Subject: Heavy robot arm for our hire fleet

We rent handling equipment to car plants, foundries and film studios. We now need a white six-axis robot arm, standing on the floor, that picks up a vehicle chassis or a large casting, turns it and holds it still. Our depots will take about 300 a year.

The load is 1000 kg. Its centre may lie up to 350 mm in front of the tool face and 400 mm to one side. The wrist must reach 2.9 m from the centre of the foot, in every direction around it. Each axis should manage 45°/s. A typical move lasts a few seconds, followed by half a minute of holding.

Tools bolt to an ISO 9409-1-200 face and need 24 V at 10 A on the forearm. The foot must fit our steel floor plates, which are 1.2 m square, and the arm may weigh 5.5 t at most. We supply the control cabinet, which runs on 400 V. Its cables have to unplug at the foot.

Hirers treat these machines roughly. They hose them down, so we ask for IP65. They also run them to the end of their travel at full speed with the load on. That may cost us a cheap part, but no main part of the arm. After changing a motor on site, our fitters must find the zero position again without measuring equipment.

We want a mid-priced machine. Hire rates won't carry a premium one, but a day out of service costs us more than most spare parts.

The builder is a machinery works with a foundry behind it. Its lathes take pieces up to about half a metre long, and at this volume there is no money for dies.

# The design

**What the load asks of each joint**

The load's centre lies 372 + 350 mm before the wrist centre and 400 mm aside, which is 825 mm away. The upper arm is 1400 mm long, and the wrist centre lies 1202 mm from the elbow. Full stretch therefore puts the load 2.03 m from axis 3 and 3.43 m from axis 2. Own weights are estimates until the first castings are weighed.

| Axis | Worst static load, kN m | Motors: 48 N m × number × ratio × 0.8 | Reducer rating, kN m |
|---|---|---|---|
| 1 | none, only acceleration | 23.7 | 17 |
| 2 | 33.6 load + 26 own weight = 60 | 27.3 | 27.1 (two units) |
| 3 | 19.9 + 5 = 25 | 27.3 | 25.5 |
| 4 | 8.1 + 0.3 = 8.4 | 11.2 | 9.3 |
| 5 | 8.4 | 10.8 | 9.6 |
| 6 | 9.81 × 0.4 = 3.9 | 9.2 | 4.5 |

The ratings of axes 2 to 6 come from carrier diameter² × disc width × 1.6 N/mm² on axes 3 and 4, and × 2.3 on the others. The supplier has to confirm them, together with the main bearings' moment ratings. One motor type, 7.5 kW, serves all nine places, so a depot stocks one spare.

**Axis 2 lacks 33 kN m**

| Option | At full stretch | Result |
|---|---|---|
| Motors alone | 60 / 13.6 per motor | five motors instead of two |
| Counterweight on a 1 m tail | 33 / 9.81 = 3.4 t | about 8 t in all, over the limit |
| Gas-loaded cylinder | 162 bar × 61.4 cm² × 0.33 m = 33 kN m | chosen |

The cylinder hangs between the column's tail and a clevis on the link arm. Two 5 l accumulators feed its rod side, so the rod is always in tension and can't buckle. A valve opens at 280 bar. At the barrel's pressurised end only 10 mm of wall lies between bore and screw threads. Even that alone gives 28 × 51 / 10 = 143 MPa, well below the yield of S355. A fast full stroke swings the pressure from 115 to 237 bar, and this stress by 62 MPa; fatigue at the threads has yet to be worked out.

**Shoulder and elbow**

One shoulder reducer of the same rating would need a carrier about 1.26 times as large, 466 mm instead of 370. It would also hold the link arm from one side only. Two units between two ears share the torque and support the link arm on both sides. A shim at the left ear takes up the width that is left.

At the elbow, 27 M16 screws clamp the reducer's carrier. At 120 kN each and a friction of 0.15, they should hold 54 kN m against the drive's peak of 52. That is close for an assumed friction, and closing brakes can ask for 2 × 80 N m × 355 = 57, and the stronger ones that axis 2 needs for over 60. Two dowels back them up; what they add must be calculated before release, or the joint needs a friction shim.

**Keeping weight off the wrist**

Three motors of 39 kg at the wrist would add 116 kg × 1.2 m = 1.4 kN m to axis 3, which has only 0.5 to spare. They stand behind the elbow instead and drive three shafts, one inside the other. The shafts are 734, 916 and 892 mm long, too long for the lathes. Each is a sawn tube with two short turned ends welded on. Mitre gears and two side belts carry the drive round to axes 5 and 6.

The forearm is aluminium. In iron it would weigh about 130 kg more, some 1.4 m from axis 2. That is 1.8 kN m which the drive doesn't have.

**A full turn, and a stop that may be ruined**

A fixed lug that meets a fixed block loses their widths from the full turn. Here a forked lug on the column pushes a collar along a rod, and the collar meets a steel tube at 187° either way. Stretched out and loaded, the arm carries about 13 kJ at 58°/s: 8.3 in the load, 4.03 m from axis 1, and by estimate nearly 5 in its own weight. The tube should crumple at about 130 kN, and 130 kN × 115 mm = 15 kJ. That is enough only if the drive cuts out at the impact: at its peak torque it would add up to 43 kN m × 0.115 / 0.53 = 9 kJ. So an inductive switch below the mouth of each crush tube senses the collar at least 3 mm before the impact, and the cabinet has to cut the torque until it is reset. The lug passes over these switches too, at about 165°. A collar of 177.8 mm would hang only 4 mm lower than the lug, too little to tell the two apart surely. At 190.5 mm it hangs 10 mm lower: it passes 3 mm above the switches and the lug 13, while their range is 5 mm, or 6 at most. At 185° the collar still ends 12 mm short of the switch's middle. The 2 kJ to spare let the drive push for another 25 mm, or about 45 ms, and the spinning rotors use up part of that; the delay is to be tested, and if it is longer, the tube has to be stronger. A collar that slid freely could be knocked into the switch's range by a fast turn while axis 1 is still within its own, so two O-rings in its bore grip the rod. Thrown off at twice the lug's 0.54 m/s, its 10.3 kg have 6 J, which a grip of 100 N uses up in 60 mm; the grip is to be tested. Axes 2, 3 and 5 meet polyurethane buffers 2° beyond their range.

**Pieces and processes**

At 300 a year the housings are sand castings. Most walls have 2° of draft, and the machined faces have 4 mm of stock.

| Pieces | Material | Process and what it asks |
|---|---|---|
| Base, column, link arm, wrist neck, fork, swing housing | ductile iron | sand-cast, milled; column, link arm and fork are stress-relieved and bored on a portal mill, with an angle head for seats between ears or prongs |
| Forearm, gear cases, fork cover | A356 | sand-cast, milled |
| Wrist motor plate | 6061-T6 | routed from plate |
| Spur gears | 16MnCr5 | turned, hobbed, hardened, bore ground |
| Input and quill shafts, idler pins | 42CrMo4 | turned, seats ground |
| Tool flange | 42CrMo4 | turned, milled, nickel-plated |
| Long wrist shafts | S355 | sawn tube, turned ends, welded |
| Quills, guard ring, stop collar | C45 | turned |
| Balancer barrel, cap, head, eyes | S355 | barrel sawn and ground, as it is 600 mm long; cap turned, the rest milled |
| Balancer pins, piston rod, stop rod | hardened shaft steel | cut from ground bar |
| Conduit plates, connector panel | S235 | laser-cut, powder-coated |
| Crush tubes | S235 | sawn, powder-coated |
| Shim, zero marks | 304 | laser-cut |
| Cable sleeve, guard tube | S355 | turned |
| Piston | ductile iron | turned |
| Panel gasket | NBR | knife-cut |
| Resolver board | FR4 | etched, placed |

Motors, reducers, bearings, mitre gears, pulleys, belts, seals, accumulators, buffers, stop switches and connectors are bought.

**Cables**

The cabinet's cables plug into a panel at the back of the base. From there the leads rise through a sleeve of 97 mm bore in the middle of axis 1, where a full turn only twists them. Those for the upper axes and the tool loop past the shoulder, run inside the link arm and cross the elbow in two outside conduits. They end on the forearm, so no cable of the arm passes the wrist, and axes 4 and 6 can turn ±350°.

**Assembly and service**

1. Base: sleeve, reducer, column, two motors, then the stop with its switches.
2. Link arm with both shoulder reducers, slid between the ears, shimmed, dowelled and screwed; then the input shaft, gear case and two motors.
3. Forearm, built aside with its drives and screwed to the link arm, then the neck.
4. Wrist, built aside and slid onto the three splines, which engage one after the other.
5. Balancer, cables, grease and oil, gas charge.

The dowels of axes 2 and 5 have pull threads, so these joints come apart again. Two plugged ports give access to the rear belts. To find zero, a 10 mm pin enters reamed holes on axes 1 to 3, and engraved marks line up on axes 4 to 6. If the stop's collar stands beside the hole of axis 1, it is pushed aside first, as it leaves the pin only 2 mm.

**Check against the brief**

The model below doesn't have stronger brakes, longer buffers on axis 2 and floor anchors yet. All three hold up its release.

| Target | Verdict |
|---|---|
| 1000 kg, 350 mm out and 400 mm aside | to be tested: axis 2 needs about 27 of 27.1 kN m, axis 3 needs 25 of 25.5; gas 10 °C colder than at charging takes 33 × 10 / 293 = 1.1 kN m from the balancer, more than axis 2 has left, so the buyer has to name the coldest and the hottest site, and the charge must suit both: at 55 °C a fast stroke already reaches 272 of the relief valve's 280 bar |
| Reach 2.9 m | met: 600 + 1400 + 1202 = 3202 mm |
| Every direction | met: ±185° |
| 45°/s | to be tested: at 3000 rpm the gearing gives 50°/s or more, but a loaded lift near full stretch takes about 26 kW for a few seconds from two motors rated at 15 kW together |
| ISO 9409-1-200 | met on the holes (eleven M16 threads and a pin hole), the 125 mm pilot bore and the outer diameter of 250 mm; a face of 232 mm would cover the reducer's seal too, but tools could then centre only in the bore; whether the 12 mm of rim in front of the guard ring are enough for tools that centre outside is to be checked against the standard |
| 24 V, 10 A | met: 16 A, which several pins of the M23 socket at the foot have to share |
| 1.2 m floor plate | met on the size: the foot is 1000 mm square; above it, the stop's collar reaches 625 mm behind the centre, so it overhangs the plate, as do the cabinet's plugs; standing safely is missed until the plate is anchored to the floor, since load and arm tip it with 60 kN m about its edge, against at most 4.69 × 9.81 × 0.6 = 28 from the machine's weight; with 1.1 m between the edges' anchors, the two on the far side have to hold up to 60 / 1.1 / 2 = 27 kN each at rest, as the arm's share of that weight already counts in the 60, and more in a hard stop; the buyer has to say what the plates and floors take |
| 5.5 t | met by the estimate of 4.69 t; to be weighed |
| 400 V, cables unplug at the foot | met: leading contacts in the motor sockets carry the earth, so it comes with the plugs; the panel's stud takes a second earth lead, whose nut could be forgotten if it were the only one |
| IP65 | to be tested; hosed water would stand in the column's tub, so a 16 mm hole in its rear wall drains it at floor level |
| No main part broken at the end of travel | to be tested on axes 1, 2, 3 and 5; on axis 1 the cabinet has to cut the torque when a stop switch opens; on axis 2 the load alone brings up to 0.5 × 1000 × (3.43 × 0.87)² = 4.5 kJ, which over 24 mm, 60 % of the one buffer it meets, is 187 kN on average; peak, weight and drive come on top, and the abutments are sized for 260, so this axis needs longer buffers, and its abutments have to be worked out for the sum |
| Zero without instruments | met: pin and marks |
| White | met on the column and the arm's housings; base, motors and balancer cylinder are black |
| Mid-priced | not costed |

Weak spots we accept, except where a change is named:

- If the balancer loses its gas, the drive can't lift a full load at full stretch. The brakes hold 2 × 80 N m × 355 = 57 kN m plus gear friction, against 60. The load could then sink, so holding it still is missed in that case: the motors need brakes well above 60 kN m / (2 × 355) = 85 N m, and what gears and wrist shafts bear when these close has to be worked out.
- Axes 4 and 6 have no hard stops. An overrun winds up only the tool's own lead. If that tears, a tool that grips by power could drop its load: the buyer has to say whether all tools stay shut without it, or both axes need stops.
- Crush tubes and buffers are changed after a full crash.
- The column's right ear is thick and may keep a shrinkage spot behind the gear case's pad. The first castings are to be checked there.

design.py (build123d, millimetres) builds the pieces and their assembly, and ends with product, the parts list, where each made piece names the folder of its shop programs. Its other words: bodies: what moves as one, the first standing still; joins: how the copies of a body hold; joints: a tree, each at 0 in the pose drawn; loops: pins that close a linkage; couples: gears, screws, belts and cables; cables: drawn only; order: each copy with the way it comes from, and how far; show: about six seconds of the product at work; stands: false if it is held, hung or bolted down; mounted: what a wall, door or bench holds; yearly: how many are made in a year; spec: the ratings, loads, sizes and flows of such a product; drives: what moves each axis; tools: tool points with their payload. Part 1 of 5:

FILE: design.py
"""Six-axis heavy-payload robot arm: nine servo motors, seven cycloidal reducers, in-line wrist, hydropneumatic balancer.

Each link is drawn in a frame of its own: X along the link, Y along the level axes, Z up when the link lies level.
"""
import math
from bisect import bisect
from collections import defaultdict, namedtuple
from contextlib import contextmanager
from functools import cache
from itertools import accumulate

from build123d import *


PX, PY, PZ = Vector(1, 0, 0), Vector(0, 1, 0), Vector(0, 0, 1)

# Axes
SHOULDER_X, SHOULDER_Z = 600, 950
LINK_LENGTH, ELBOW_OFFSET, FOREARM_LENGTH, FLANGE_X = 1400, 65, 1200, 372
POSE = {"A1": 0, "A2": -25, "A3": 98, "A4": 0, "A5": -73, "A6": 0}
RANGE = {"A1": (-185, 185), "A2": (-130, 17.5), "A3": (-110, 145), "A4": (-350, 350), "A5": (-120, 120), "A6": (-350, 350)}

# Fits and allowances
STOCK, DRAFT, LEAD_IN, SAND_ACCURACY = 4, 2, 0.5, 0.15
PRESS, BEARING_FIT, HOUSING_FIT, SLIP, PILOT_PLAY, REGISTER_PLAY = 0.04, 0.01, 0.02, 0.04, 0.06, 0.14
CLEARANCE = {3: 3.4, 4: 4.5, 5: 5.5, 6: 6.6, 8: 9, 10: 11, 12: 13.5, 16: 17.5, 20: 22, 24: 26}
PITCH = {3: 0.5, 4: 0.7, 5: 0.8, 6: 1, 8: 1.25, 10: 1.5, 12: 1.75, 16: 2, 20: 2.5, 24: 3, 27: 2, 32: 1.5, 36: 2}
PORT, PORT_PITCH, PLUG_LENGTH = 16, 1.5, 10  # ports for oil and grease, M16x1.5
SPOT_FACE = {6: 12, 8: 15, 10: 18, 12: 20, 16: 27, 20: 34, 24: 48}
DOWEL_D, DOWEL_LENGTH, SET_SCREW, SET_SCREW_LENGTH = 10, 24, 6, 8
PULL_THREADS = {10: (6, 10), 16: (8, 16)}  # size and depth of the thread in a dowel ISO 8735

# Servo motor, 7.5 kW: z = 0 is its flange, the shaft points to +z, the plugs stand on +x
MOTOR_SQUARE, MOTOR_CORNER_D, MOTOR_LENGTH = 180, 228, 312
MOTOR_PILOT, MOTOR_PCD, MOTOR_FLANGE = 114.3, 200, 20
MOTOR_SHAFT, MOTOR_SHAFT_LENGTH = 35, 79
POWER_PLUG, POWER_PLUG_D, POWER_PLUG_LENGTH = (120, 12, -175), 38, 85
SIGNAL_PLUG, SIGNAL_PLUG_D, SIGNAL_PLUG_LENGTH = (112, -32, -268), 24, 48

# Cycloidal reducers: z = 0 is the carrier's face, the input lies toward -z; discs is the width of both cycloid discs, which are as large as the carrier.
# The rated torque is 1.6 N/mm2 x carrier x carrier x discs on axes 3 and 4, and 2.3 at most on the others.
# The carrier's screws stand in groups, whose rows are (pitch circle, screws, step); its dowels are (diameter, radius, angles).
Reducer = namedtuple("Reducer", "carrier body flange length discs front back pcd count screw groups rows row_screw dowels input bore hub ratio kg")
THIRDS, QUARTERS = (0, 120, 240), (0, 90, 180, 270)
REDUCERS = {
    "Base": Reducer(560, 660, 760, 250, 65, 140, 185, 715, 16, 20, (0, 180), ((470, 7, 15),), 20, (10, 213, (53, 233)), 150, 116, 0, 60, 520),
    "Shoulder": Reducer(370, 450, 530, 165, 43, 25, 55, 492, 18, 16, THIRDS, ((300, 4, 13), (240, 3, 16)), 16, (16, 135, (92, 268)), 60, 35, 90, 355, 185),
    "Elbow": Reducer(350, 410, 480, 228, 130, 69, 99, 445, 36, 16, THIRDS, ((250, 5, 13), (190, 4, 18)), 16, (10, 122, (60, 300)), 60, 35, 56, 355, 210),
    "Roll": Reducer(320, 392, 460, 175, 57, 72, 102, 428, 28, 12, THIRDS, ((230, 3, 16),), 16, (10, 122, (60, 300)), 96, 70, 10, 97, 126),
    "Bend": Reducer(280, 350, 420, 160, 53, 64, 94, 386, 20, 12, THIRDS, ((210, 4, 20),), 16, (10, 106, (60, 300)), 44, 20, 28, 280, 102),
    "Flange": Reducer(210, 262, 324, 130, 44, 37, 67, 296, 24, 10, QUARTERS, ((160, 2, 30),), 16, (10, 80, (45, 225)), 62, 45, 44, 240, 47),
}
PILOT_DEPTH, CARRIER_RECESS, CASE_SETBACK, OUTPUT_SEAL, CRADLE_ARC = 18, 5, 9, 8, 160
# The units of axes 2 and 3 hold their own grease: the input cover has a boss and the carrier a seat for a seal, and the flange has two ports
CLOSED_REDUCERS, INPUT_COVER, COVER_BOSS, PORT_ANGLES = (REDUCERS["Shoulder"], REDUCERS["Elbow"]), 4, 12, (100, 280)

# Gears, belts, keys, splines and bearings
MODULE, BACKLASH, FACE_WIDTH = 2.5, 0.12, 30
PINION_TEETH, IDLER_TEETH, CENTRE_TEETH = 26, 34, 134
PINION_HUB_D, PINION_HUB, PINION_SEAT = 52, 30, 36
Mitre = namedtuple("Mitre", "module teeth face")
SMALL_MITRE, LARGE_MITRE = Mitre(2.5, 32, 13), Mitre(3, 36, 15)
PULLEY_TEETH, PULLEY_WIDTH, BELT_PITCH, BELT_WIDTH, ROLL_BELT_WIDTH, BELT_BACK = 40, 20, 8, 12, 21, 2.5
ROLLER_D, ROLLER_LENGTH, ROLLER_AT, ROLLER_THROW, ROLLER_Y = 60, 30, (160, 48), 4, 175  # the eccentric takes up 966 to 970 of belt
BELT_SLACK, TAKE_UP, CAM_D, CAM_THROW = 2.5, 1, 24, 2  # a wrist motor slides this far in and out: its pilot in a slot, its holes of 13.5 on M10 screws
Key = namedtuple("Key", "width height length sunk")
LARGE_KEY = Key(10, 8, 50, 5)  # 97 MPa on its flank at the peak torque of axis 2
SPLINE_MODULE, SPLINE_PLAY, SPLINE_DEPTH, RUN_OUT = {20: 0.8, 45: 1, 70: 1}, 0.06, 1.5, 10  # under a closing brake no flank bears over 25 MPa
BEARINGS = {"6004": (20, 42, 12), "6007": (35, 62, 14), "6009": (45, 75, 16), "6302": (15, 42, 13), "6804": (20, 32, 7), "6809": (45, 58, 7), "6814": (70, 90, 10),
            "NCF2918": (90, 125, 22), "NKI20": (20, 32, 16)}
BEARING_KINDS = {"NCF2918": "full-complement cylindrical roller", "NKI20": "needle"}  # the others are ball bearings
SEALS = {"Shaft seal": (20, 32, 7), "Tube seal": (45, 75, 8), "Neck seal": (70, 90, 10), "Trunnion seal": (90, 125, 12), "Sleeve seal": (110, 130, 12),
         "Gear case seal": (45, 55, 7), "Carrier seal": (45, 65, 10), "Cover seal": (60, 80, 8), "Rear tube seal": (45, 58, 7)}
SHAFT_D, TUBE_D, TUBE_BORE, ROLL_TUBE_D = 20, 45, 28, 70
SHAFT_BAR, TUBE_BAR = 22.225, 47.625
INPUT_WAY, INPUT_WALL, SEAL_RAMP = 50, 46, 14  # an input shaft's way through the wall under its gear case, and the cone that leads it into its seals
IDLER_TIP, IDLER_BOSS, IDLER_TIP_END = 16, 50, 70  # the idler's pin ends in a boss of the gear case

Clip = namedtuple("Clip", "groove width thickness outside end")  # end: from its loaded flank to the shaft's end
SMALL_CLIP, TUBE_CLIP, LARGE_CLIP, WHEEL_CLIP = Clip(19, 1.3, 1.2, 25, 4), Clip(42.5, 1.85, 1.75, 52, 5), Clip(47.9, 1.7, 1.6, 60, 7), Clip(67, 2.65, 2.5, 80, 6)
Pulley = namedtuple("Pulley", "teeth bore width hub clip", defaults=(None,))  # those with a circlip are splined and flanged, the others keyed
PULLEYS = {"Motor pulley": Pulley(PULLEY_TEETH, MOTOR_SHAFT, PULLEY_WIDTH, 0), "Roll motor pulley": Pulley(24, MOTOR_SHAFT, 30, PINION_HUB),
           "Shaft pulley": Pulley(PULLEY_TEETH, SHAFT_D, PULLEY_WIDTH, RUN_OUT, SMALL_CLIP), "Tube pulley": Pulley(PULLEY_TEETH, TUBE_D, PULLEY_WIDTH, RUN_OUT, TUBE_CLIP),
           "Roll pulley": Pulley(72, ROLL_TUBE_D, 30, 6, WHEEL_CLIP)}

# End stops: buffers are (thread, its length, diameter, height, edge), and are met OVERRUN degrees beyond the range, they are changed after a crash.
OVERRUN = 2
BUFFERS = {"Buffer": (12, 35, 80, 40, 6), "Elbow buffer": (10, 28, 63, 50, 5), "Wrist buffer": (10, 14, 50, 30, 5)}
# Axis 1: a forked lug on the skirt drags a collar along a rod, against a steel tube. Stretched out with its load at full speed the arm has 11 kJ;
# the tube crumples at about 130 kN (210 for its first fold), and takes 15 kJ in 115 of its length.
DRAG_X, DRAG_Z, DRAG_D, DRAG_LENGTH, DRAG_HALF, DRAG_EAR, ROD_SCREW = -530, 290, 190.5, 50, 388, 100, (12, 25)
DRAG_LUG, DRAG_SLOT, BUTTRESS_X, BUTTRESS_TOE = (558, 30), (484, 90), (-555, -487), 440
CRUSH_D, CRUSH_WALL, CRUSH_LENGTH, CRUSH_SEAT = 76.2, 3, 170, 10
STOP_SWITCH, COLLAR_GROOVE = (18, 28, 24, 5, 1), 59.4  # the switch like a buffer; the grooves lie in the collar's bore
ELBOW_LUG_Y, ELBOW_LUG_BACK, CRASH_ANGLE = (-321, -178), (1005, 40), 24

# Mastering: with axis 2 at -90, axis 3 at 90 and the others at 0, a pin enters the reamed holes of axes 1 to 3, and the marks of axes 4 to 6 line up
MASTER_D, MASTER_DEPTH, SLEW_MASTER_X, ELBOW_MASTER_Y, MARK_SIZE, MARK_SHEET, MARK_LINE = 10, 14, -428, -200, (16, 8), 0.76, (0.15, 0.3)

# Base
FOOT, FOOT_HEIGHT, BASE_HEIGHT, BASE_WALL, BASE_SLOPE = 1000, 35, 195, 25, 18
FOOT_PAD, FOOT_PAD_D, ANCHORS = 405, 170, ((445, 365), (365, 445))
POT_FLOOR, SLEEVE_D, SLEEVE_FOOT, SLEEVE_TOP = 120, 110, 85, 490
BOX_X, BOX_WIDTH, BOX_Z, BOX_HEIGHT, BOX_DEPTH, BOX_WALL = -560, 460, 100, 176, 110, 20
BOX_GROMMET, BOX_EARTH, SLEEVE_BORE, DRAIN_LENGTH = (70, -8), (-40, -30), 97, 135
BOX_SCREWS = [(u, v) for u in (-215, -72, 72, 215) for v in (-74, 74)]

# Column: rows are (x, y0, y1, z0, z1, fullness, widest line)
COLUMN_R, SKIRT_Z, COLUMN_SEAT, COLUMN_FLOOR, TUB_TOP, COLUMN_WALL = 410, 204, 380, 410, 610, 30
SLEW_MOTOR_Z, SLEW_MOTOR_Y = 480, MODULE * (PINION_TEETH + CENTRE_TEETH) / 2
LEFT_EAR_Y, RIGHT_EAR_Y, SHOULDER_PAD_Y, SHOULDER_CASE_TILT = -300, 225, 338, 10
EAR_POCKET_RIM = 14
SHAFT_WAY = 70  # for the input shaft of axis 2, through the right cheek's inner wall
SHIM = 1.9  # at the left ear, chosen to fill the gap that is measured there
LEFT_GRIP, RIGHT_GRIP, CHEEK_WALL, CHEEK_NOSE, CORE_EDGE, CORE_TAPER = 105, 85, 27, 70, 16, 2
LEFT_CHEEK = [(-674, -165, -70, 690, 872, 3.5, 800), (-400, -275, -170, 540, 880, 3.5, 740), (-150, -388, -285, 396, 895, 3.5, 690),
              (100, -428, -310, 389, 1000, 3.5, 730), (350, -455, -306, 490, 1150, 3.5, 850), (878, -474, -304, 610, 1228, 3.5, 950)]
RIGHT_CHEEK = [(-674, 70, 165, 690, 872, 3.5, 800), (-400, 170, 275, 540, 880, 3.5, 740), (-150, 285, 388, 396, 895, 3.5, 690),
               (100, 300, 405, 388, 1020, 4, 730), (350, 232, 334, 440, 1205, 5, 850), (945, 229, 322, 520, 1295, 6, 950)]
TUB_RIM = [(650, -40), (590, 235), (320, 290), (20, 355), (-250, 290), (-470, 175), (-560, 0), (-470, -175), (-250, -290), (20, -365), (320, -380), (590, -330)]
PIVOT_X, PIVOT_Z, PIVOT_HALF, PIN_D, CLEVIS_GAP = -600, 800, 190, 50.85, 70
BUFFER_R, BUFFER_Y, STOP_R, STOP_Y, STOP_WIDTH = 318, 185, 358, 220, 90
TUB_CLAMP_AT, CHEEK_CLAMP_AT, CABLE_WAY_Y, CABLE_WAY_D, CABLE_WAY_ANGLE = (310, -40), (175, 276, 660), -85, 84, 160
SCOOP_AT, SCOOP_R, SCOOP_LEAN = (646, -98, 643), 150, 52

# Link arm
LINK_ROWS = [(0, -280, 155, -240, 240, 4, 0), (250, -292, 140, -245, 232, 3.5, 0), (470, -378, 60, -222, 205, 3.2, 0), (700, -490, -100, -212, 195, 3.2, 0),
             (900, -548, -232, -212, 200, 3.2, 0), (1100, -566, -298, -212, 210, 3.4, 0), (1260, -530, -302, -208, 208, 3.6, 0)]
LINK_ROOM = [(110, -200, 115, -200, 196, 5, 0), (200, -214, 115, -216, 206, 4.6, 0), (300, -262, 100, -214, 201, 3.4, 0), (470, -344, 25, -191, 174, 3.2, 0), (700, -457, -136, -181, 164, 3.2, 0),
             (900, -517, -264, -182, 170, 3.2, 0), (1100, -540, -324, -186, 184, 3.4, 0), (1345, -480, -328, -184, 184, 3.8, 0)]
LINK_END_R, LINK_END_Y, LINK_END_SLOPE, LINK_POCKET_RIM = 203, -485, 0.36, 6
CORE_NOSE = [(1135, 200), (1135, 150), (1212, 70)]  # (x, z): the core ends bluntly round the oval pockets
HUB_LEFT, HUB_RIGHT, HUB_SHROUD, HUB_R = -245, 170, -295, 258
ELBOW_Y, RECESS_D, RECESS_Y, ELBOW_WELL = -347, 286, -379, 432
CLEVIS_R, CLEVIS_ANGLE, CLEVIS_HALF = 345, 96, 83
GLAND_X, GLAND_Y, GLAND_Z = 860, -568, 48
GLAND_PLATE = [(132, 44, 22), (-62, 72, 22), (-62, -72, 22), (132, -44, 22)]
GLAND_PLATE_SCREWS, TIE_BAR_AT, ELBOW_BOSS_Y = [(-65, -76), (-65, 76), (105, -50), (105, 50)], (135, 0), -370

# Arm: its X axis is axis 4
ARM_REAR, ARM_FRONT, NECK_FRONT, ARM_R, ARM_WALL = -234, 465, 595, 230, 20
ARM_ROWS = [(-330, -138, 120, -243, 243, 2.7, 0), (-222, -138, 120, -243, 243, 2.7, 0), (-100, -138, 165, -262, 218, 2.5, 0), (60, -150, 190, -284, 196, 2.2, 0),
            (250, -200, 196, -256, 203, 2.1, 0), (380, -224, 224, -230, 222, 2, 0), (440, -227, 227, -227, 227, 2, 0)]
BARREL_Y, BARREL_R, ELBOW_PAD_Y, BULKHEAD_X = ELBOW_Y + REDUCERS["Elbow"].back, REDUCERS["Elbow"].flange / 2, 200, -150
PULLEY_ROOM_R, PARTITION = 100, 11
MOTOR_PLATE, LOBE_R, WRIST_MOTOR_TURN = 16, 120, 22
BARREL_BLEND, LOBE_TAPER = 40, ((STOCK, 0), (-44, 0), (-66, -3), (-88, -10), (-110, -21), (-132, -36), (-156, -58))  # height on the arm's back, and growth of the lobes
WRIST_MOTORS = {"A4": (133.8, 100), "A5": (160, 0), "A6": (132, -100)}  # radius, for belts of 680, 640 and 584, and angle from +Y toward +Z
BELT_PORT, BELT_PORT_X = 32, -209
LIFTING_PADS = [(-185, 268), (418, 262)]
BRACKET_Z, BRACKET_SCREWS = 200, [(300, -190), (425, -165)]
HOLDERS, HOLDER_TURN, HOLDER_RISE, CONDUIT_D = [(362, -168), (518, -222)], 118, 48, 62
BREAKOUT, CLAMP_RISE, HARNESS_D, TIE_SPAN = (-90, 160, 150), 36, 40, 140
NECK_PCD, NECK_SCREWS, NECK_PILOT, NECK_SPIGOT, NECK_WEB, NECK_WALL = 330, 12, 280, 6, 30, 40

# Gear case for two motors, on axes 2 and 3: its origin lies on the axis
CASE_MOTORS = (-MODULE * PINION_TEETH, MODULE * (PINION_TEETH + IDLER_TEETH))
CASE_MIDDLE, IDLER_X = sum(CASE_MOTORS) / 2, CASE_MOTORS[1] / 2
CASE_LENGTH, CASE_WIDTH, CASE_WINGS, CASE_HEIGHT, CASE_FOOT = 410, 196, 250, 110, 15
CASE_SCREWS = [(CASE_MIDDLE + u, v) for u in (-175, 0, 175) for v in (-112, 112)]
CASE_DOWELS = [(CASE_MIDDLE - 148, 112), (CASE_MIDDLE + 148, -112)]

# Wrist: the origin of fork and swing housing is the wrist centre
FORK_SEAT, FORK_R, CROTCH_X, CROTCH_ANGLE, CROTCH_BOW, PRONG_R, PRONG_Y, PRONG_RECESS_Y = -503, 200, -192, 47, 165, 176, -252, -292
FORK_ROWS = [(-490, -197, 197, -197, 197, 2, 0), (-420, -214, 197, -198, 198, 2.1, 0), (-300, -270, 195, -196, 196, 2.3, 0),
             (-170, -310, 195, -188, 188, 3.4, 0), (PRONG_R, -312, 195, -180, 180, 5, 0)]
CROSS_X, BELT_CASE_Y, COVER_Y, COVER_HEIGHT, COVER_GRIP, BELT_CASE_R, BELT_CASE_WALL = -320, 140, 232, 40, 32, (92, 150), 19
CROTCH_RIM, BELT_CASE_BLEND, COVER_SEAM = 5, 20, 2
DRUM_Y, DRUM_R, SWING_SIDE, SWING_FRONT, SWING_R = -158, 210, 134, 278, 130
QUILL_NOSE, QUILL_PILOT, QUILL_SEAT, QUILL_END = 95, 140, 160, 170  # from the mitre gears' apex
QUILL_D, QUILL_PLAY, QUILL_FLANGE, QUILL_PCD, QUILL_GROOVE = 114, 0.1, 140, 127, (109, 144, 4)
QUILL_SCREWS, TRUNNION_SCREWS, JACKING_THREADS = 4, 12, 2
TRUNNION_D, TRUNNION_BORE, TRUNNION_WIDTH = BEARINGS["NCF2918"]  # the trunnion is the quill on axis 5; its nose carries the swing housing's far side
TRUNNION_SEAT, TRUNNION_SHOULDER = TRUNNION_WIDTH + SEALS["Trunnion seal"][2], 5  # depths in the swing housing
MITRE_TOE, LARGE_MITRE_TOE, TUBE_END, SHAFT_END = 33, 62, 200, 230
STUB_SEAT, STUB_END, BLIND_LEAD_IN = 218, 268, 2
Weldment = namedtuple("Weldment", "tube wall front")  # a long shaft: its tube, and the X at which the tube ends
ROLL_SHAFT, BEND_SHAFT, FLANGE_SHAFT = Weldment(69.85, 3, 445), Weldment(50.8, 2.5, 646), Weldment(25.4, 2.5, 600)
WELD_SPIGOT, SOCKET_STEP, ROLL_END_BAR, ROLL_END_BORE, ROLL_SPLINE = 15, 6, 76.2, 52, (512, 550)
BELT_6_X, BELT_5_X, BELT_4_X, REAR_WELD_X = -232, -208, -184, -105
TOOL_D, TOOL_PCD, TOOL_PLACES, TOOL_SCREW, TOOL_PILOT, GUARD_D = 250, 200, 12, 16, 125, 264  # ISO 9409-1-200, M16; the pin takes one of the twelve places

# Balancer: z runs from its pivot toward the clevis
EYE_R, EYE_LENGTH, ROD_EYE_LENGTH, EYE_WIDTH, BUSH_D = 57, 76, 86, 60, 60
EYE_SCREWS, EYE_SCREW_GRIP = [(u, v) for u in (-21, 21) for v in (-15, 15)], 18
CAP_THICKNESS, CAP_SPIGOT, BARREL_LENGTH, HEAD_THICKNESS, SPIGOT = 26, 5, 600, 55, 12
BARREL_D, BARREL_BORE, BARREL_PCD, ROD_D, ROD_LENGTH, PISTON_LENGTH = 152.4, 102, 132, 50.8, 622, 50
PISTON_GROOVE, ROD_SEAT, ROD_FLATS, FLAT_LENGTH, BREATHER_AT = 86.5, 5, 46, 18, (0, 42)
STUD_D, STUD_LENGTH, STUD_IN_EYE, STUD_IN_PISTON = 36, 70, 34, 30
ACCUMULATOR_R, ACCUMULATOR_ANGLE, ACCUMULATOR_D, ACCUMULATOR_LENGTH = 155, 30, 140, 530

# Sheet and board
PANEL_SHEET, BRACKET_SHEET, GASKET = 4.76, 6.35, 2
BOARD_SIZE, BOARD_THICKNESS, BOARD_AT, BOARD_HOLES = (160, 100), 1.6, (-105, 0), [(u, v) for u in (-75, 0, 75) for v in (-45, 45)]
RESOLVER_SOCKETS, BUS_SOCKET = [(27 * (k % 5) - 61, 37 if k > 4 else -37) for k in range(9)], (74, 24)  # on the board
PANEL_SIZE, STANDOFF = (456, 168), 12
MOTOR_SOCKETS, ROUND_SOCKETS, EARTH_STUD = [(74, 28), (74, -28)], [(172, 28), (172, -28)], (-12, -30)
SOCKET_CUTOUT, SOCKET_SCREWS = (112, 35), [(u, v) for u in (-65, 65) for v in (-16, 16)]  # heavy-duty connector, size 24 B
GLAND_EARS, HOLDER_FEET, FITTING_FOOT = [(-48, 0), (48, 0)], [(0, -48), (0, 48)], 6

# Cables: the diameter of each, and where it lies in the sleeve of axis 1 and in the link arm's grommet
POWER_LEAD, SIGNAL_LEAD, POWER_TRUNK, SIGNAL_TRUNK, TOOL_LEAD = 14, 8, 20, 12, 16
LOOM = {"power trunk 1": (POWER_TRUNK, 24, -13), "power trunk 2": (POWER_TRUNK, 24, 13), "signal trunk": (SIGNAL_TRUNK, 6, 33), "tool": (TOOL_LEAD, 6, -33),
        "A2 power 1": (POWER_LEAD, -2, -10), "A2 power 2": (POWER_LEAD, -2, 10), "A2 signal 1": (SIGNAL_LEAD, -18, -6), "A2 signal 2": (SIGNAL_LEAD, -18, 6),
        "A1 power 1": (POWER_LEAD, -18, -26), "A1 power 2": (POWER_LEAD, -18, 26), "A1 signal 1": (SIGNAL_LEAD, -34, -12), "A1 signal 2": (SIGNAL_LEAD, -34, 12)}
LINK_LOOM = {"power trunk 1": (POWER_TRUNK, -13, 0), "power trunk 2": (POWER_TRUNK, 13, 0), "signal trunk": (SIGNAL_TRUNK, 0, -19), "tool": (TOOL_LEAD, 0, 22)}


# ---------------------------------------------------------------- Sculpted bodies

def section(x, y0, y1, z0, z1, n, mid):
    """The outline across X at x: y0 to y1 wide at height mid, z0 to z1 high. n: 2 an ellipse, 6 nearly square. Both halves lean in by the draft, and meet without a ridge."""
    y, half, edges = (y0 + y1) / 2, (y1 - y0) / 2, []
    for high in (z1 - mid, z0 - mid):
        lean = min(math.tan(math.radians(DRAFT)) * abs(high) * min(n - 2, 1), 0.08 * half)
        turns = [k * math.pi / 400 for k in range(401)]
        rise = [abs(math.sin(t)) ** (2 / n) if 0 < k < 400 else 0 for k, t in enumerate(turns)]
        fine = [Vector(x, y + (half - lean * r) * math.copysign(abs(math.cos(t)) ** (2 / n), math.cos(t)), mid + high * r) for t, r in zip(turns, rise)]
        run = [0, *accumulate(math.hypot((b.Y - a.Y) / half, (b.Z - a.Z) / high) for a, b in zip(fine, fine[1:]))]
        spots = [(bisect(run, s := run[-1] * k / 12) - 1, s) for k in range(1, 12)]
        points = [fine[0], *(fine[i] + (fine[i + 1] - fine[i]) * ((s - run[i]) / (run[i + 1] - run[i])) for i, s in spots), fine[-1]]
        ways = [Vector(0, 0, way * high) * (run[-1] / 12) for way in (1, -1)]
        edges.append(Edge.make_spline(points, ways, parameters=list(range(13)), scale=False))
    return Wire(edges)


def rounded_end(row, depth, how):
    """Rows that close an end over depth: a "dome", or a barrel about "y"."""
    x, y0, y1, z0, z1, n, mid = row
    y, rows = (y0 + y1) / 2, []
    for f in (0.12, 0.2, 0.3, 0.4, 0.5, 0.6, 0.7, 0.8, 0.87, 0.93, 0.97, 0.99, 1):
        across = f if how == "dome" else 1
        rows.append((x + depth * (1 - math.sqrt(1 - f * f)), y + (y0 - y) * across, y + (y1 - y) * across, mid + (z0 - mid) * f, mid + (z1 - mid) * f, n, mid))
    return rows


def even(rows):
    """Rows at even steps, on curves that pass through the given ones and never overshoot them."""
    steps = [math.hypot(b[0] - a[0], max(abs(v - u) for u, v in zip(a[1:5], b[1:5]))) for a, b in zip(rows, rows[1:])]
    rates = [[(v - u) / h for u, v in zip(a, b)] for a, b, h in zip(rows, rows[1:], steps)]
    slopes = [rates[0], *([2 * p * q / (p + q) if p * q > 0 else 0 for p, q in zip(a, b)] for a, b in zip(rates, rates[1:])), rates[-1]]
    out, count = [], min(max(round(sum(steps) / 40), 12), 44)
    for i in range(count):
        s, k = i * sum(steps) / (count - 1), 0
        while k < len(steps) - 1 and s > steps[k]:
            s, k = s - steps[k], k + 1
        t, h = s / steps[k], steps[k]
        out.append([(1 + 2 * t) * (1 - t) ** 2 * a + t * (1 - t) ** 2 * h * p + t * t * (3 - 2 * t) * b + t * t * (t - 1) * h * q
                    for a, b, p, q in zip(rows[k], rows[k + 1], slopes[k], slopes[k + 1])])
    return out


def body(rows, wall=0, start=None, end=None):
    """A smooth solid along X through rows; with wall, the room inside it. start and end, (depth, kind), close its ends."""
    rows = [(x, y0 + wall, y1 - wall, z0 + wall, z1 - wall, n, mid) for x, y0, y1, z0, z1, n, mid in rows]
    first = rounded_end(rows[0], *start) if start else rows[:1]
    last = rounded_end(rows[-1], -end[0], end[1])[::-1] if end else rows[-1:]
    return Solid.make_loft([section(*row) for row in even(first + rows[1:-1] + last)])


def as_cast(part):
    """The free-form faces stay as cast, so they are modelled less finely than the machined ones."""
    for face in part.faces():
        if face.geom_type in (GeomType.BSPLINE, GeomType.EXTRUSION, GeomType.REVOLUTION, GeomType.TORUS):
            face.wrapped.TShape().Tolerance(SAND_ACCURACY)
    return part


# ---------------------------------------------------------------- Sketches and plain features

def polar(radius, angle):
    return radius * math.cos(math.radians(angle)), radius * math.sin(math.radians(angle))


def circle_of(pcd, count, start=0):
    return [polar(pcd / 2, start + 360 * k / count) for k in range(count)]


def facing(origin, up, x_dir=None):
    """The plane of a face that looks along up."""
    return Plane(origin, x_dir or (PY if abs(up.X) > 0.99 else PX), up)


def outline(points, plane=Plane.XY):
    """A polygon through (u, v) or (u, v, corner radius); a negative radius is a chamfer."""
    face = Face(Wire.make_polygon([p[:2] for p in points]))
    for u, v, radius in (p for p in points if len(p) == 3):
        corner = [face.vertices().sort_by_distance((u, v, 0))[0]]
        face = face.fillet_2d(radius, corner) if radius > 0 else face.chamfer_2d(-radius, -radius, corner)
    return plane * (face if face.normal_at().Z > 0 else -face)


def half_section(points, plane=Plane.XY):
    """The half section (r, z) of a round feature about the plane's normal."""
    return plane * outline(points, Plane.XZ)


def normal(plane):
    return Axis(plane.origin, plane.z_dir)


def band(inner, outer, z0, z1):
    """The half section of a plain ring, by its diameters."""
    return half_section([(inner / 2, z0), (outer / 2, z0), (outer / 2, z1), (inner / 2, z1)])


def post(plane, d, z0, z1, at=(0, 0)):
    return Solid.make_cylinder(d / 2, z1 - z0, Plane(plane.from_local_coords((*at, z0)), plane.x_dir, plane.z_dir))


def hull(circles, plane=Plane.XY, grow=0):
    """The outline of a band drawn round circles (u, v, radius), which are listed counter-clockwise."""
    if len(circles) == 1:
        return plane * Pos(circles[0][:2]) * Face(Wire.make_circle(circles[0][2] + grow))
    leaves = [math.atan2(b[1] - a[1], b[0] - a[0]) - math.acos((a[2] - b[2]) / math.dist(a[:2], b[:2])) for a, b in zip(circles, circles[1:] + circles[:1])]
    rim = lambda c, angle: Vector(c[0] + (c[2] + grow) * math.cos(angle), c[1] + (c[2] + grow) * math.sin(angle))
    edges = []
    for k, circle in enumerate(circles):
        wrap = (leaves[k] - leaves[k - 1]) % math.tau
        edges.append(Edge.make_three_point_arc(*(rim(circle, leaves[k - 1] + wrap * f) for f in (0, 0.5, 1))))
        edges.append(Edge.make_line(rim(circle, leaves[k]), rim(circles[(k + 1) % len(circles)], leaves[k])))
    return plane * Face(Wire(edges))


def corners(width, height, radius, at=(0, 0)):
    """The corner circles of a rounded rectangle."""
    return [(at[0] + u * (width / 2 - radius), at[1] + v * (height / 2 - radius), radius) for u, v in ((1, 1), (-1, 1), (-1, -1), (1, -1))]


def drafted(circles, plane, z0, z1, grow=0):
    """Two outlines to loft: the hull at z0, and the same at z1, smaller by the draft."""
    return [hull(circles, plane.offset(z0), grow), hull(circles, plane.offset(z1), grow - abs(z1 - z0) * math.tan(math.radians(DRAFT)))]


def loop(points, plane):
    """A closed smooth outline."""
    return plane * Face(Wire([Edge.make_spline([Vector(p) for p in points], periodic=True, parameters=list(range(len(points) + 1)))]))


# ---------------------------------------------------------------- Machined features

Seat = namedtuple("Seat", "plane d height cored lead_in", defaults=(0, None))  # round cut from its floor up; lead_in: height of a chamfered mouth
Land = namedtuple("Land", "plane circles height rim", defaults=(None,))  # flat face inside a hull; rim: its width, if it is open in the middle
Hole = namedtuple("Hole", "at up d depth kind thread thread_depth pitch", defaults=("drill", 0, 0, 0))


def drilled(plane, points, d, depth, kind="drill"):
    return [Hole(plane.from_local_coords(p), plane.z_dir, d, depth, kind) for p in points]


def tapped(plane, points, size, depth, through=None, pitch=None):
    pitch = pitch or PITCH[size]
    core = round(size - pitch + 0.01, 1)
    return [Hole(plane.from_local_coords(p), plane.z_dir, core, through or depth + 3 * pitch, "flat" if core > 25 else "drill", size, depth, pitch) for p in points]


def port(plane, depth, through=None):
    return tapped(plane, [(0, 0)], PORT, depth, through, PORT_PITCH)


def screw_seats(plane, points, size, grip, sunk):
    """Clearance holes below the plane, and spot faces or counterbores down to it."""
    return drilled(plane.offset(sunk), points, SPOT_FACE[size], sunk, "flat") + drilled(plane, points, CLEARANCE[size], grip + 1)


def bosses_for(plane, size):
    """Cast under the heads of a carrier's screws."""
    return [post(plane, SPOT_FACE[size.row_screw] - 2, -STOCK, STOCK, at) for at in carrier_screws(size)]


def faced_bosses(plane, size, grip):
    faces = [Seat(moved_to(plane, at), SPOT_FACE[size.row_screw], STOCK + 1) for at in carrier_screws(size)]
    return faces + drilled(plane, carrier_screws(size), CLEARANCE[size.row_screw], grip + 1)


def register(plane, outside, pilot, depth, cored=None):
    """A faced ring with a pilot bore in it."""
    cored = pilot - 2 * STOCK if cored is None else cored
    return [Seat(plane, outside, STOCK + 1, cored or pilot - 2 * STOCK), Seat(plane.offset(-depth), pilot, depth, cored, depth)]


def carrier_register(face, outside, size, cored):
    """The register for a reducer's carrier that lies at face. It has no lead-in, for the carrier's edge is rounded"""
    return [seat._replace(lead_in=None) for seat in register(behind(face).offset(CARRIER_RECESS), outside, size.carrier, CARRIER_RECESS, cored)]


def cuts(features):
    """What the features take away."""
    solids = []
    for f in features:
        if isinstance(f, Land):
            solids.append(Solid.extrude(hull(f.circles, f.plane), f.plane.z_dir * f.height))
            continue
        r = f.d / 2
        if isinstance(f, Seat):
            plane, side = f.plane, [(0, 0), (r, 0), *([(r, f.lead_in - 1), (r + 1, f.lead_in)] if f.lead_in else [(r, f.height)])]
        else:
            plane, side = Plane(f.at, z_dir=f.up), [(0, -f.depth), (r, -f.depth)]
            side += [(r, -f.thread_depth), (f.thread / 2, -f.thread_depth), (f.thread / 2, 0)] if f.thread else [(r, 0)]
        solids.append(Solid.revolve(half_section([*side, (0, side[-1][1])], plane), 360, normal(plane)))
    return solids


def core_of(seat):
    """The room that the sand leaves in a seat: smaller by the stock."""
    return post(seat.plane, seat.d - 2 * STOCK, STOCK, seat.height + STOCK + 1)


def case_screws(size):
    return circle_of(size.pcd, size.count, 180 / size.count)


def carrier_screws(size):
    return [polar(pcd / 2, group + step * (k - (count - 1) / 2)) for group in size.groups for pcd, count, step in size.rows for k in range(count)]


def carrier_dowels(size):
    _, radius, angles = size.dowels
    return [polar(radius, angle) for angle in angles]


def cradle(face, size, way):
    """Half a pilot, for a carrier that is slid in along way."""
    start, r = Plane(face.origin, way.rotate(Axis((0, 0, 0), face.z_dir), -CRADLE_ARC / 2), face.z_dir), size.carrier / 2
    return Solid.revolve(half_section([(r - STOCK - 2, 12), (r - STOCK - 2, -CARRIER_RECESS), (r + 14, -CARRIER_RECESS), (r + 14, 12)], start), CRADLE_ARC, normal(face))


def case_seat(face, size, outside):
    """Register and threads for the case of a reducer whose carrier lies at face."""
    seat = face.offset(-size.back)
    return register(seat, outside, size.body, PILOT_DEPTH + 2) + tapped(seat, case_screws(size), size.screw, 2 * size.screw + 2)


def behind(plane):
    """The face that lies against this one."""
    return Plane(plane.origin, plane.x_dir, -plane.z_dir)


def flipped(points):
    return [(u, -v) for u, v in points]


def motor_screws(at=(0, 0), turn=0):
    return [(at[0] + u, at[1] + v) for u, v in circle_of(MOTOR_PCD, 4, 45 + turn)]


def moved_to(plane, at):
    return Plane(plane.from_local_coords(at), plane.x_dir, plane.z_dir)


def plug_hole(plane, wall):
    """The thread for a plug whose top lies in the plane, a little below the surface."""
    return port(plane.offset(5), wall + 9, wall + 15)


def input_seats(pad):
    """The stepped bore under a gear case: bearing, lip seal, and the shaft's way."""
    (_, bearing, width), (_, seal, lip) = BEARINGS["6007"], SEALS["Gear case seal"]
    depth, cored = PINION_SEAT + 2 * PINION_HUB + FACE_WIDTH - CASE_HEIGHT + width, INPUT_WAY - 2 * STOCK
    return [Seat(pad.offset(-depth), bearing - HOUSING_FIT, depth, cored, depth), Seat(pad.offset(-depth - lip - 3), seal, lip + 3, cored, lip + 3),
            Seat(pad.offset(-INPUT_WALL - 1), INPUT_WAY, INPUT_WALL - depth - lip, cored)]


def input_core(pad):
    bearing, seal, way = input_seats(pad)
    return [core_of(bearing), core_of(seal), post(way.plane, way.cored, -STOCK, INPUT_WALL)]


def gear_case_seat(pad):
    """Face, stepped bore, idler bore, threads and dowel holes under a gear case."""
    return [Land(pad, corners(CASE_LENGTH + 14, CASE_WINGS + 14, 32, (CASE_MIDDLE, 0)), STOCK + 1), *input_seats(pad),
            *drilled(pad, [(IDLER_X, 0)], SHAFT_D, 30, "ream"), *tapped(pad, CASE_SCREWS, 10, 23), *drilled(pad, CASE_DOWELS, DOWEL_D, 13, "ream")]


def quill_seat(apex, sunk, count=QUILL_SCREWS):
    """Seat and threads for a quill whose gear points at apex."""
    seat = apex.offset(QUILL_SEAT)
    cored = QUILL_D - 2 * STOCK
    return [Seat(seat, QUILL_FLANGE + 3, sunk, cored), Seat(seat.offset(-27), QUILL_D, 27, cored, 27), *tapped(seat, circle_of(QUILL_PCD, count, 45), 6, 12)]


# Faces on which the units sit, each in the frame of its link
BASE_CARRIER, TUB_FLOOR = facing((0, 0, COLUMN_SEAT), PZ), facing((0, 0, COLUMN_FLOOR + 4), PZ)
LEFT_CARRIER, RIGHT_CARRIER = facing((SHOULDER_X, LEFT_EAR_Y, SHOULDER_Z), -PY, PZ), facing((SHOULDER_X, RIGHT_EAR_Y, SHOULDER_Z), PY, PZ)
LEFT_CASE, RIGHT_CASE = facing((0, LEFT_EAR_Y, 0), -PY), facing((0, RIGHT_EAR_Y, 0), PY)
ELBOW_CARRIER, ELBOW_CASE = facing((LINK_LENGTH, ELBOW_Y, 0), -PY, -PX), facing((0, ELBOW_Y, -ELBOW_OFFSET), -PY)
ROLL_CARRIER, ROLL_CASE = facing((FORK_SEAT, 0, 0), PX), facing((FOREARM_LENGTH + FORK_SEAT, 0, 0), PX)
BEND_CARRIER = facing((0, PRONG_Y, 0), -PY)
FLANGE_CARRIER = facing((SWING_FRONT + REDUCERS["Flange"].back, 0, 0), PX, PZ)
SLEW_PADS = [facing((0, side * SLEW_MOTOR_Y, SLEW_MOTOR_Z), PZ, -PX) for side in (-1, 1)]
SHOULDER_PAD = facing((SHOULDER_X, SHOULDER_PAD_Y, SHOULDER_Z), PY, (-PX).rotate(Axis.Y, -SHOULDER_CASE_TILT))
ELBOW_PAD = facing((0, ELBOW_PAD_Y, -ELBOW_OFFSET), PY)
ARM_BACK, NECK_FACE = facing((ARM_REAR, 0, 0), -PX), facing((ARM_FRONT, 0, 0), PX)
BOX_FACE = facing((BOX_X, 0, BOX_Z), -PX, -PY)
GLAND_PAD, BRACKET_PAD = facing((GLAND_X, GLAND_Y, 0), -PY), facing((0, 0, BRACKET_Z), PZ)
COVER_FACE = facing((0, COVER_Y, 0), PY)
ROLL_APEX, CROSS_APEX, BEND_APEX, FLANGE_APEX = facing((CROSS_X, 0, 0), -PX), facing((CROSS_X, 0, 0), PY), facing((0, 0, 0), PY), facing((0, 0, 0), PX)
BRIDGE = CROSS_APEX.offset(-QUILL_NOSE - 1)
LINK_WAY_OUT = PX.rotate(Axis.Y, sum(RANGE["A2"]) / 2)
AT_STOPS = {axis: [(Rot(0, limit + way * OVERRUN, 0), way) for limit, way in zip(RANGE[axis], (-1, 1))] for axis in ("A2", "A3", "A5")}
BUFFER_PADS = [Plane(Pos(SHOULDER_X, 0, SHOULDER_Z) * turn * facing((-BUFFER_R, BUFFER_Y, way * (STOP_WIDTH / 2 + BUFFERS["Buffer"][3])), PZ * -way, PY).location) for turn, way in AT_STOPS["A2"]]
ELBOW_BUFFER_PADS = [facing((225, -212, 165), PZ), facing((280, -215, -110), -PZ)]
CROTCH_FACES = [Plane((CROTCH_X, 0, 0), PY * side, (PZ * side).rotate(Axis.Y, side * CROTCH_ANGLE)) for side in (1, -1)]
WRIST_BUFFER_PADS = [behind(Plane(turn.inverse() * moved_to(face, (0, 26, BUFFERS["Wrist buffer"][3] + 1)).location)) for (turn, _), face in zip(AT_STOPS["A5"], CROTCH_FACES)]
DRAG, DRAG_ANGLE = facing((DRAG_X, 0, DRAG_Z), PY), RANGE["A1"][1] + OVERRUN - 180
DRAG_ROOM = Vector(DRAG_LUG).rotate(Axis.Z, DRAG_ANGLE).Y + DRAG_LENGTH  # from the middle to each crush tube
DRAG_SIDES, DRAG_EAR_Y = (DRAG, behind(DRAG)), DRAG_ROOM + CRUSH_LENGTH - CRUSH_SEAT
SWITCH_SEATS = [facing((DRAG_X, side * (DRAG_ROOM - 3), BOX_Z + BOX_HEIGHT / 2 - 1), PZ) for side in (-1, 1)]  # in the junction box's roof; the switches end 3 below the collar and 13 below the lug
CLAMP_PADS = [facing((*TUB_CLAMP_AT, COLUMN_FLOOR + 2), PZ, -PY), facing(CHEEK_CLAMP_AT, -PY, PZ)]
BOX_BACK, ROLLER_PAD = BOX_FACE.offset(-BOX_DEPTH), moved_to(CROSS_APEX, (ROLLER_AT[0] + ROLLER_THROW, ROLLER_AT[1], ROLLER_Y))
PIVOT = facing((PIVOT_X, 0, PIVOT_Z), -PY)
CLEVIS = moved_to(Plane.XZ, polar(CLEVIS_R, CLEVIS_ANGLE))
CABLE_WAY, SCOOP = facing((0, CABLE_WAY_Y, 0), PX.rotate(Axis.Y, -CABLE_WAY_ANGLE), PY), facing(SCOOP_AT, PX.rotate(Axis.Y, SCOOP_LEAN), PY)
PIVOT_IN_CRASH = (PIVOT.origin - Vector(SHOULDER_X, 0, SHOULDER_Z)).rotate(Axis.Y, -CRASH_ANGLE)
ROD_TROUGH = Plane(CLEVIS.origin, PY, PIVOT_IN_CRASH - CLEVIS.origin)  # keeps the hub off the piston rod while the buffer gives
CROTCH_PLUGS = [moved_to(face, (-12, 132, -2)) for face in CROTCH_FACES]
NECK_PLUGS = [facing((ARM_FRONT + 52, 0, side * (ARM_R - 3)), PZ * side) for side in (1, -1)]
WEB_PLUGS = [moved_to(NECK_FACE, (*at, NECK_WEB + 2)) for at in circle_of(220, 4, 45)]  # their holes hold the neck for machining
BULKHEAD_PLUGS = [facing((BULKHEAD_X + 1, *at), -PX) for at in circle_of(170, 4, 45)]  # likewise for the arm
PAD_PLUGS = [moved_to(ELBOW_PAD, (u, v, -9)) for u in (-110, 130) for v in (-55, 55)]  # likewise, under the elbow's gear case
BASE_PLUG = facing((0, 444, POT_FLOOR + 8), PY)
COLUMN_PLUG = facing((130, 0, SLEW_MOTOR_Z - 22), PZ)
CASE_PLUGS = [facing((CASE_MIDDLE + CASE_LENGTH / 2 - 5, 0, CASE_HEIGHT / 2), PX), *(facing((x, 4 - CASE_WIDTH / 2, CASE_HEIGHT / 2), -PY) for x in CASE_MOTORS)]
LOBES = [(*polar(radius, -angle), LOBE_R) for radius, angle in WRIST_MOTORS.values()]
PLATE_SCREWS = [(u + du, v + dv) for (u, v, _), angles in zip(LOBES, ((-174, -112, -52), (-48, 0, 48), (68, 132, 176))) for du, dv in (polar(LOBE_R - 13, k) for k in angles)]
PLATE_DOWELS = [tuple(Vector(LOBES[k][:2]) + Vector(polar(LOBE_R - 13, angle)))[:2] for k, angle in ((0, -143), (2, 100))]
BELT_PORTS = [facing(ARM_BACK.from_local_coords((a + b) / 2) + PX * (BELT_PORT_X - ARM_REAR), PX.cross(ARM_BACK.from_local_coords(b) - ARM_BACK.from_local_coords(a)).normalized()).offset(LOBE_R)
              for a, b in ((Vector(LOBES[k][:2]), Vector(LOBES[k + 1][:2])) for k in range(2))]  # to guide the belts and measure their tension
BELT_CASE = [(CROSS_X, 0, BELT_CASE_R[0]), (0, 0, BELT_CASE_R[1])]
SIDE_PLUGS = [facing((-40, SWING_SIDE - 6, z), PY) for z in (-98, 98)]  # their holes hold the swing housing for machining
SWING_PLUGS = [facing((0, 70, side * 162), PZ * side) for side in (1, -1)]  # to fill, check and drain its oil: they lie open between the fork's prongs
COVER_SCREWS = [tuple(hull(BELT_CASE, grow=-10).outer_wire().position_at((k + 0.05) / 14))[:2] for k in range(14)]


# ---------------------------------------------------------------- Base

FOOT_PADS = [(u * FOOT_PAD, v * FOOT_PAD) for u in (-1, 1) for v in (-1, 1)]
PALLET_HOLES = [(u * 315, v * 474) for u in (-1, 1) for v in (-1, 1)]  # hold the base for machining and shipping
ANCHOR_HOLES = [(u * a, v * b) for u in (-1, 1) for v in (-1, 1) for a, b in ANCHORS]
ROD_SCREWS = [(DRAG_X, side * (DRAG_HALF - 28)) for side in (-1, 1)]


@cache
def base_skin():
    roof = BOX_Z + BOX_HEIGHT / 2
    buttress = [(BOX_WIDTH / 2, 6), (BUTTRESS_TOE, 6), (BUTTRESS_TOE, 110, 40), (DRAG_HALF - 2, DRAG_Z - 42), (DRAG_EAR_Y + 2, DRAG_Z - 42), (DRAG_EAR_Y + 2, roof, 14), (BOX_WIDTH / 2, roof)]
    with BuildPart() as skin:
        loft(drafted(corners(FOOT, FOOT, 60), Plane.XY, 6, FOOT_HEIGHT))
        extrude(hull(corners(FOOT - 40, FOOT - 40, 330), Plane.XY.offset(FOOT_HEIGHT)), BASE_HEIGHT - 5 - FOOT_HEIGHT, taper=BASE_SLOPE)
        fillet(skin.edges().group_by(Axis.Z)[-1], 15)
        fillet(skin.edges().filter_by_position(Axis.Z, FOOT_HEIGHT - 1, FOOT_HEIGHT + 1), 8)
        revolve(half_section([(0, 180), (392, 180), (388, BASE_HEIGHT + STOCK), (0, BASE_HEIGHT + STOCK)]))
        loft(drafted(corners(240, BOX_WIDTH + 40, 14, (BOX_X + 110, 0)), Plane.XY, 6, roof))  # junction box
        split(bisect_by=BOX_FACE, keep=Keep.BOTTOM)
        for way, side in zip((1, -1), DRAG_SIDES):  # ears of the stop rod, each on a buttress that joins foot and junction box
            extrude(outline([(way * y, *rest) for y, *rest in buttress], Plane.YZ.offset(BUTTRESS_X[0])), BUTTRESS_X[1] - BUTTRESS_X[0])
            extrude(hull(corners(DRAG_EAR, DRAG_EAR, 24), side.offset(DRAG_EAR_Y)), DRAG_HALF - DRAG_EAR_Y)
            add(post(side.offset(DRAG_EAR_Y), CRUSH_D + STOCK, 0, CRUSH_SEAT), mode=Mode.SUBTRACT)
        with Locations([(*at, 1) for at in FOOT_PADS]):
            Cone(FOOT_PAD_D / 2 - 2, FOOT_PAD_D / 2, 6 + STOCK)
    return skin.part


@cache
def base_room():
    """The ribbed underside, which the cables cross, and the junction box"""
    with BuildPart() as room:
        extrude(hull(corners(FOOT - 16, FOOT - 16, 342), Plane.XY.offset(-STOCK), -BASE_WALL), BASE_HEIGHT - BASE_WALL, taper=BASE_SLOPE)
        fillet(room.edges().group_by(Axis.Z)[-1], 10)
        revolve(half_section([(0, 80), (75, 80), (85, 98, 8), (352, 98, 20), (356, 132, 8), (380, 138, 8), (382, 200), (0, 200)]), mode=Mode.SUBTRACT)
        with PolarLocations(390, 4, 45), Locations((0, 0, 120)):
            Box(560, 20, 200, mode=Mode.SUBTRACT)
        box = corners(BOX_WIDTH - 60, BOX_HEIGHT - 56, 12)
        extrude(hull(box, BOX_FACE, BOX_WALL), -BOX_DEPTH - BOX_WALL, mode=Mode.SUBTRACT)
        extrude(hull(box, BOX_FACE), -BOX_DEPTH)
        add(post(BOX_BACK, SLEEVE_BORE, -55, 0, BOX_GROMMET))
        add(post(BASE_PLUG, 40, -DRAIN_LENGTH, 20), mode=Mode.SUBTRACT)
    return room.part


@cache
def base_casting():
    pot = REDUCERS["Base"].body / 2 - STOCK
    with BuildPart() as casting:
        add(base_skin())
        add(base_room(), mode=Mode.SUBTRACT)
        revolve(half_section([(0, 60), (SLEEVE_D / 2 - STOCK - 2, 60), (SLEEVE_D / 2 - STOCK, POT_FLOOR + STOCK), (70, POT_FLOOR + STOCK), (74, POT_FLOOR - 2),
                              (pot - 1, POT_FLOOR - 2, 8), (pot + 1, BASE_HEIGHT + 10), (0, BASE_HEIGHT + 10)]), mode=Mode.SUBTRACT)  # the reducer's pot
    return casting.part

def base_features():
    return [*[Seat(facing((*at, 0), -PZ), FOOT_PAD_D + 6, STOCK + 1) for at in FOOT_PADS],
            *case_seat(BASE_CARRIER, REDUCERS["Base"], 786), *register(facing((0, 0, POT_FLOOR), PZ), 152, SLEEVE_D, 42),
            *screw_seats(facing((0, 0, FOOT_HEIGHT - 3), PZ), ANCHOR_HOLES, 24, FOOT_HEIGHT, 4), *tapped(BOX_FACE, BOX_SCREWS, 6, 14), *tapped(BOX_BACK, [BOX_EARTH], 6, 12),
            *drilled(facing((0, 0, FOOT_HEIGHT), PZ), PALLET_HOLES, CLEARANCE[12], FOOT_HEIGHT), *port(BASE_PLUG.offset(10), 26, DRAIN_LENGTH + 10),
            *drilled(facing((SLEW_MASTER_X, 0, BASE_HEIGHT - 5), PZ), [(0, 0)], MASTER_D, MASTER_DEPTH, "ream"),
            *[hole for seat in SWITCH_SEATS for hole in drilled(seat.offset(3), [(0, 0)], 28, 3, "flat") + tapped(seat, [(0, 0)], STOP_SWITCH[0], STOP_SWITCH[1] + 1, pitch=1)],
            *tapped(Plane.XY.offset(DRAG_Z + DRAG_EAR / 2), ROD_SCREWS, ROD_SCREW[0], (DRAG_EAR - PIN_D) / 2 + 6)]


def stop_rod_bores():
    return [Seat(side.offset(DRAG_EAR_Y), PIN_D, DRAG_HALF - DRAG_EAR_Y + 1, PIN_D - 2 * STOCK) for side in DRAG_SIDES]


def make_base():
    with BuildPart() as base:
        add(base_casting())
        add(cuts(base_features() + stop_rod_bores()), mode=Mode.SUBTRACT)
    return as_cast(base.part)


# ---------------------------------------------------------------- Column

def tub(inset, z0, z1):
    """Outlines of the column's tub, which flares from the round skirt into the cheeks."""
    foot = circle_of(2 * (COLUMN_R - 10 - inset), len(TUB_RIM))
    rim = [Vector(p) * (1 - 1.3 * inset / Vector(p).length) for p in TUB_RIM]
    return [loop([Vector(a) + (b - Vector(a)) * flare for a, b in zip(foot, rim)], Plane.XY.offset(z0 + (z1 - z0) * rise)) for rise, flare in ((0, 0), (0.5, 0.4), (1, 1))]


def cheek_rows(rows, wall=0):
    """Rows of a side wall of the column, or with wall, of the room in it. Its ear ends in a half round with a soft rim."""
    rim = 1.1 * wall
    rows = [(min(max(x, rows[0][0] + rim), rows[-1][0] - rim), y0 + wall, y1 - wall, z0 + rim, z1 - rim, n, mid) for x, y0, y1, z0, z1, n, mid in rows]
    x, y0, y1, z0, z1, n, mid = rows[-1]
    radius, ear = x - SHOULDER_X, []
    for angle in (0, 12, 24, 36, 48, 58, 66, 73, 79, 83):
        high, out = polar(1, angle)
        half = (y1 - y0) / 2 * (1 - out ** n) ** (1 / n)
        ear.append((x - radius * (1 - out), (y0 + y1) / 2 - half, (y0 + y1) / 2 + half, mid + (z0 - mid) * high, mid + (z1 - mid) * high, 2.4 + (n - 2.4) * high, mid))
    return rows[:-1] + ear


def cheek_core(rows):
    """The slab of sand that hollows a cheek; it tapers to both edges"""
    first, *others = cheek_rows(rows, CHEEK_WALL)[:-2]
    sections, rows = [], even([(rows[0][0] + k * CHEEK_NOSE, *first[1:]) for k in (0.55, 1)] + others)
    for x, y0, y1, z0, z1, _, _ in rows[:6:2] + rows[6:-2:3] + rows[-1:]:
        y, run = (y0 + y1) / 2, CORE_TAPER * (y1 - y0 - CORE_EDGE) / 2
        side = [(y + CORE_EDGE / 2, z0), (y1, z0 + run), (y1, z1 - run), (y + CORE_EDGE / 2, z1)]
        sections.append([(x, u, v) for u, v in side] + [(x, 2 * y - u, v) for u, v in reversed(side)])
    flats = [(a[k - 1], a[k], b[k], b[k - 1]) for a, b in zip(sections, sections[1:]) for k in range(len(a))]
    return Solid(Shell([Face(Wire.make_polygon(flat)) for flat in (sections[0], *flats, sections[-1])]))


def ear_pockets(grow):
    """The three screw pockets in the left ear."""
    lobes, floors = [(134, 40, 42), (84, 0, 32), (134, -40, 42)], [Plane(LEFT_CARRIER.offset(LEFT_GRIP - 2).location * Rot(0, 0, turn)) for turn in THIRDS]
    return [Solid.make_loft([hull(lobes, floor.offset(rise), grow + flare).outer_wire() for rise, flare in ((-grow, 0), (80, 20))], ruled=True) for floor in floors]


def drag_lug():
    """A rib down the front of tub and skirt. Its fork passes round the stop rod and the crush tubes, and pushes the collar squarely"""
    (tip, _), (throat, gap) = DRAG_LUG, DRAG_SLOT
    root = Vector(DRAG_LUG) + Vector(polar(tip - COLUMN_R + 20, 180 - DRAG_ANGLE))
    side = [(0, SKIRT_Z + 1), (tip, SKIRT_Z + 1, 6), (tip, DRAG_Z - gap / 2, 6), (throat, DRAG_Z - gap / 2, 16), (throat, DRAG_Z + gap / 2, 16), (tip, DRAG_Z + gap / 2, 6),
            (tip, COLUMN_SEAT, 30), (COLUMN_R + 30, TUB_TOP - 110), (0, TUB_TOP - 110)]
    with BuildPart() as lug:
        extrude(outline([(root.X, -root.Y), *flipped([DRAG_LUG]), DRAG_LUG, (root.X, root.Y)]), TUB_TOP)
        extrude(outline(side, Plane.XZ), 2 * root.Y, both=True, mode=Mode.INTERSECT)
    return lug.part


@cache
def cheek_rooms():
    """Both cheeks are hollow; curved webs carry the reducers' screws and dowels across them"""
    with BuildPart() as rooms:
        add([cheek_core(rows) for rows in (LEFT_CHEEK, RIGHT_CHEEK)])
        for face in (LEFT_CARRIER, RIGHT_CARRIER):
            with BuildSketch(face):
                for turn in THIRDS:
                    SlotArc(Edge.make_three_point_arc(*(polar(135, turn + k) for k in (-24, 0, 24))), 52)
            extrude(amount=LEFT_GRIP, mode=Mode.SUBTRACT)
        add(ear_pockets(16), mode=Mode.SUBTRACT)
    return rooms.part
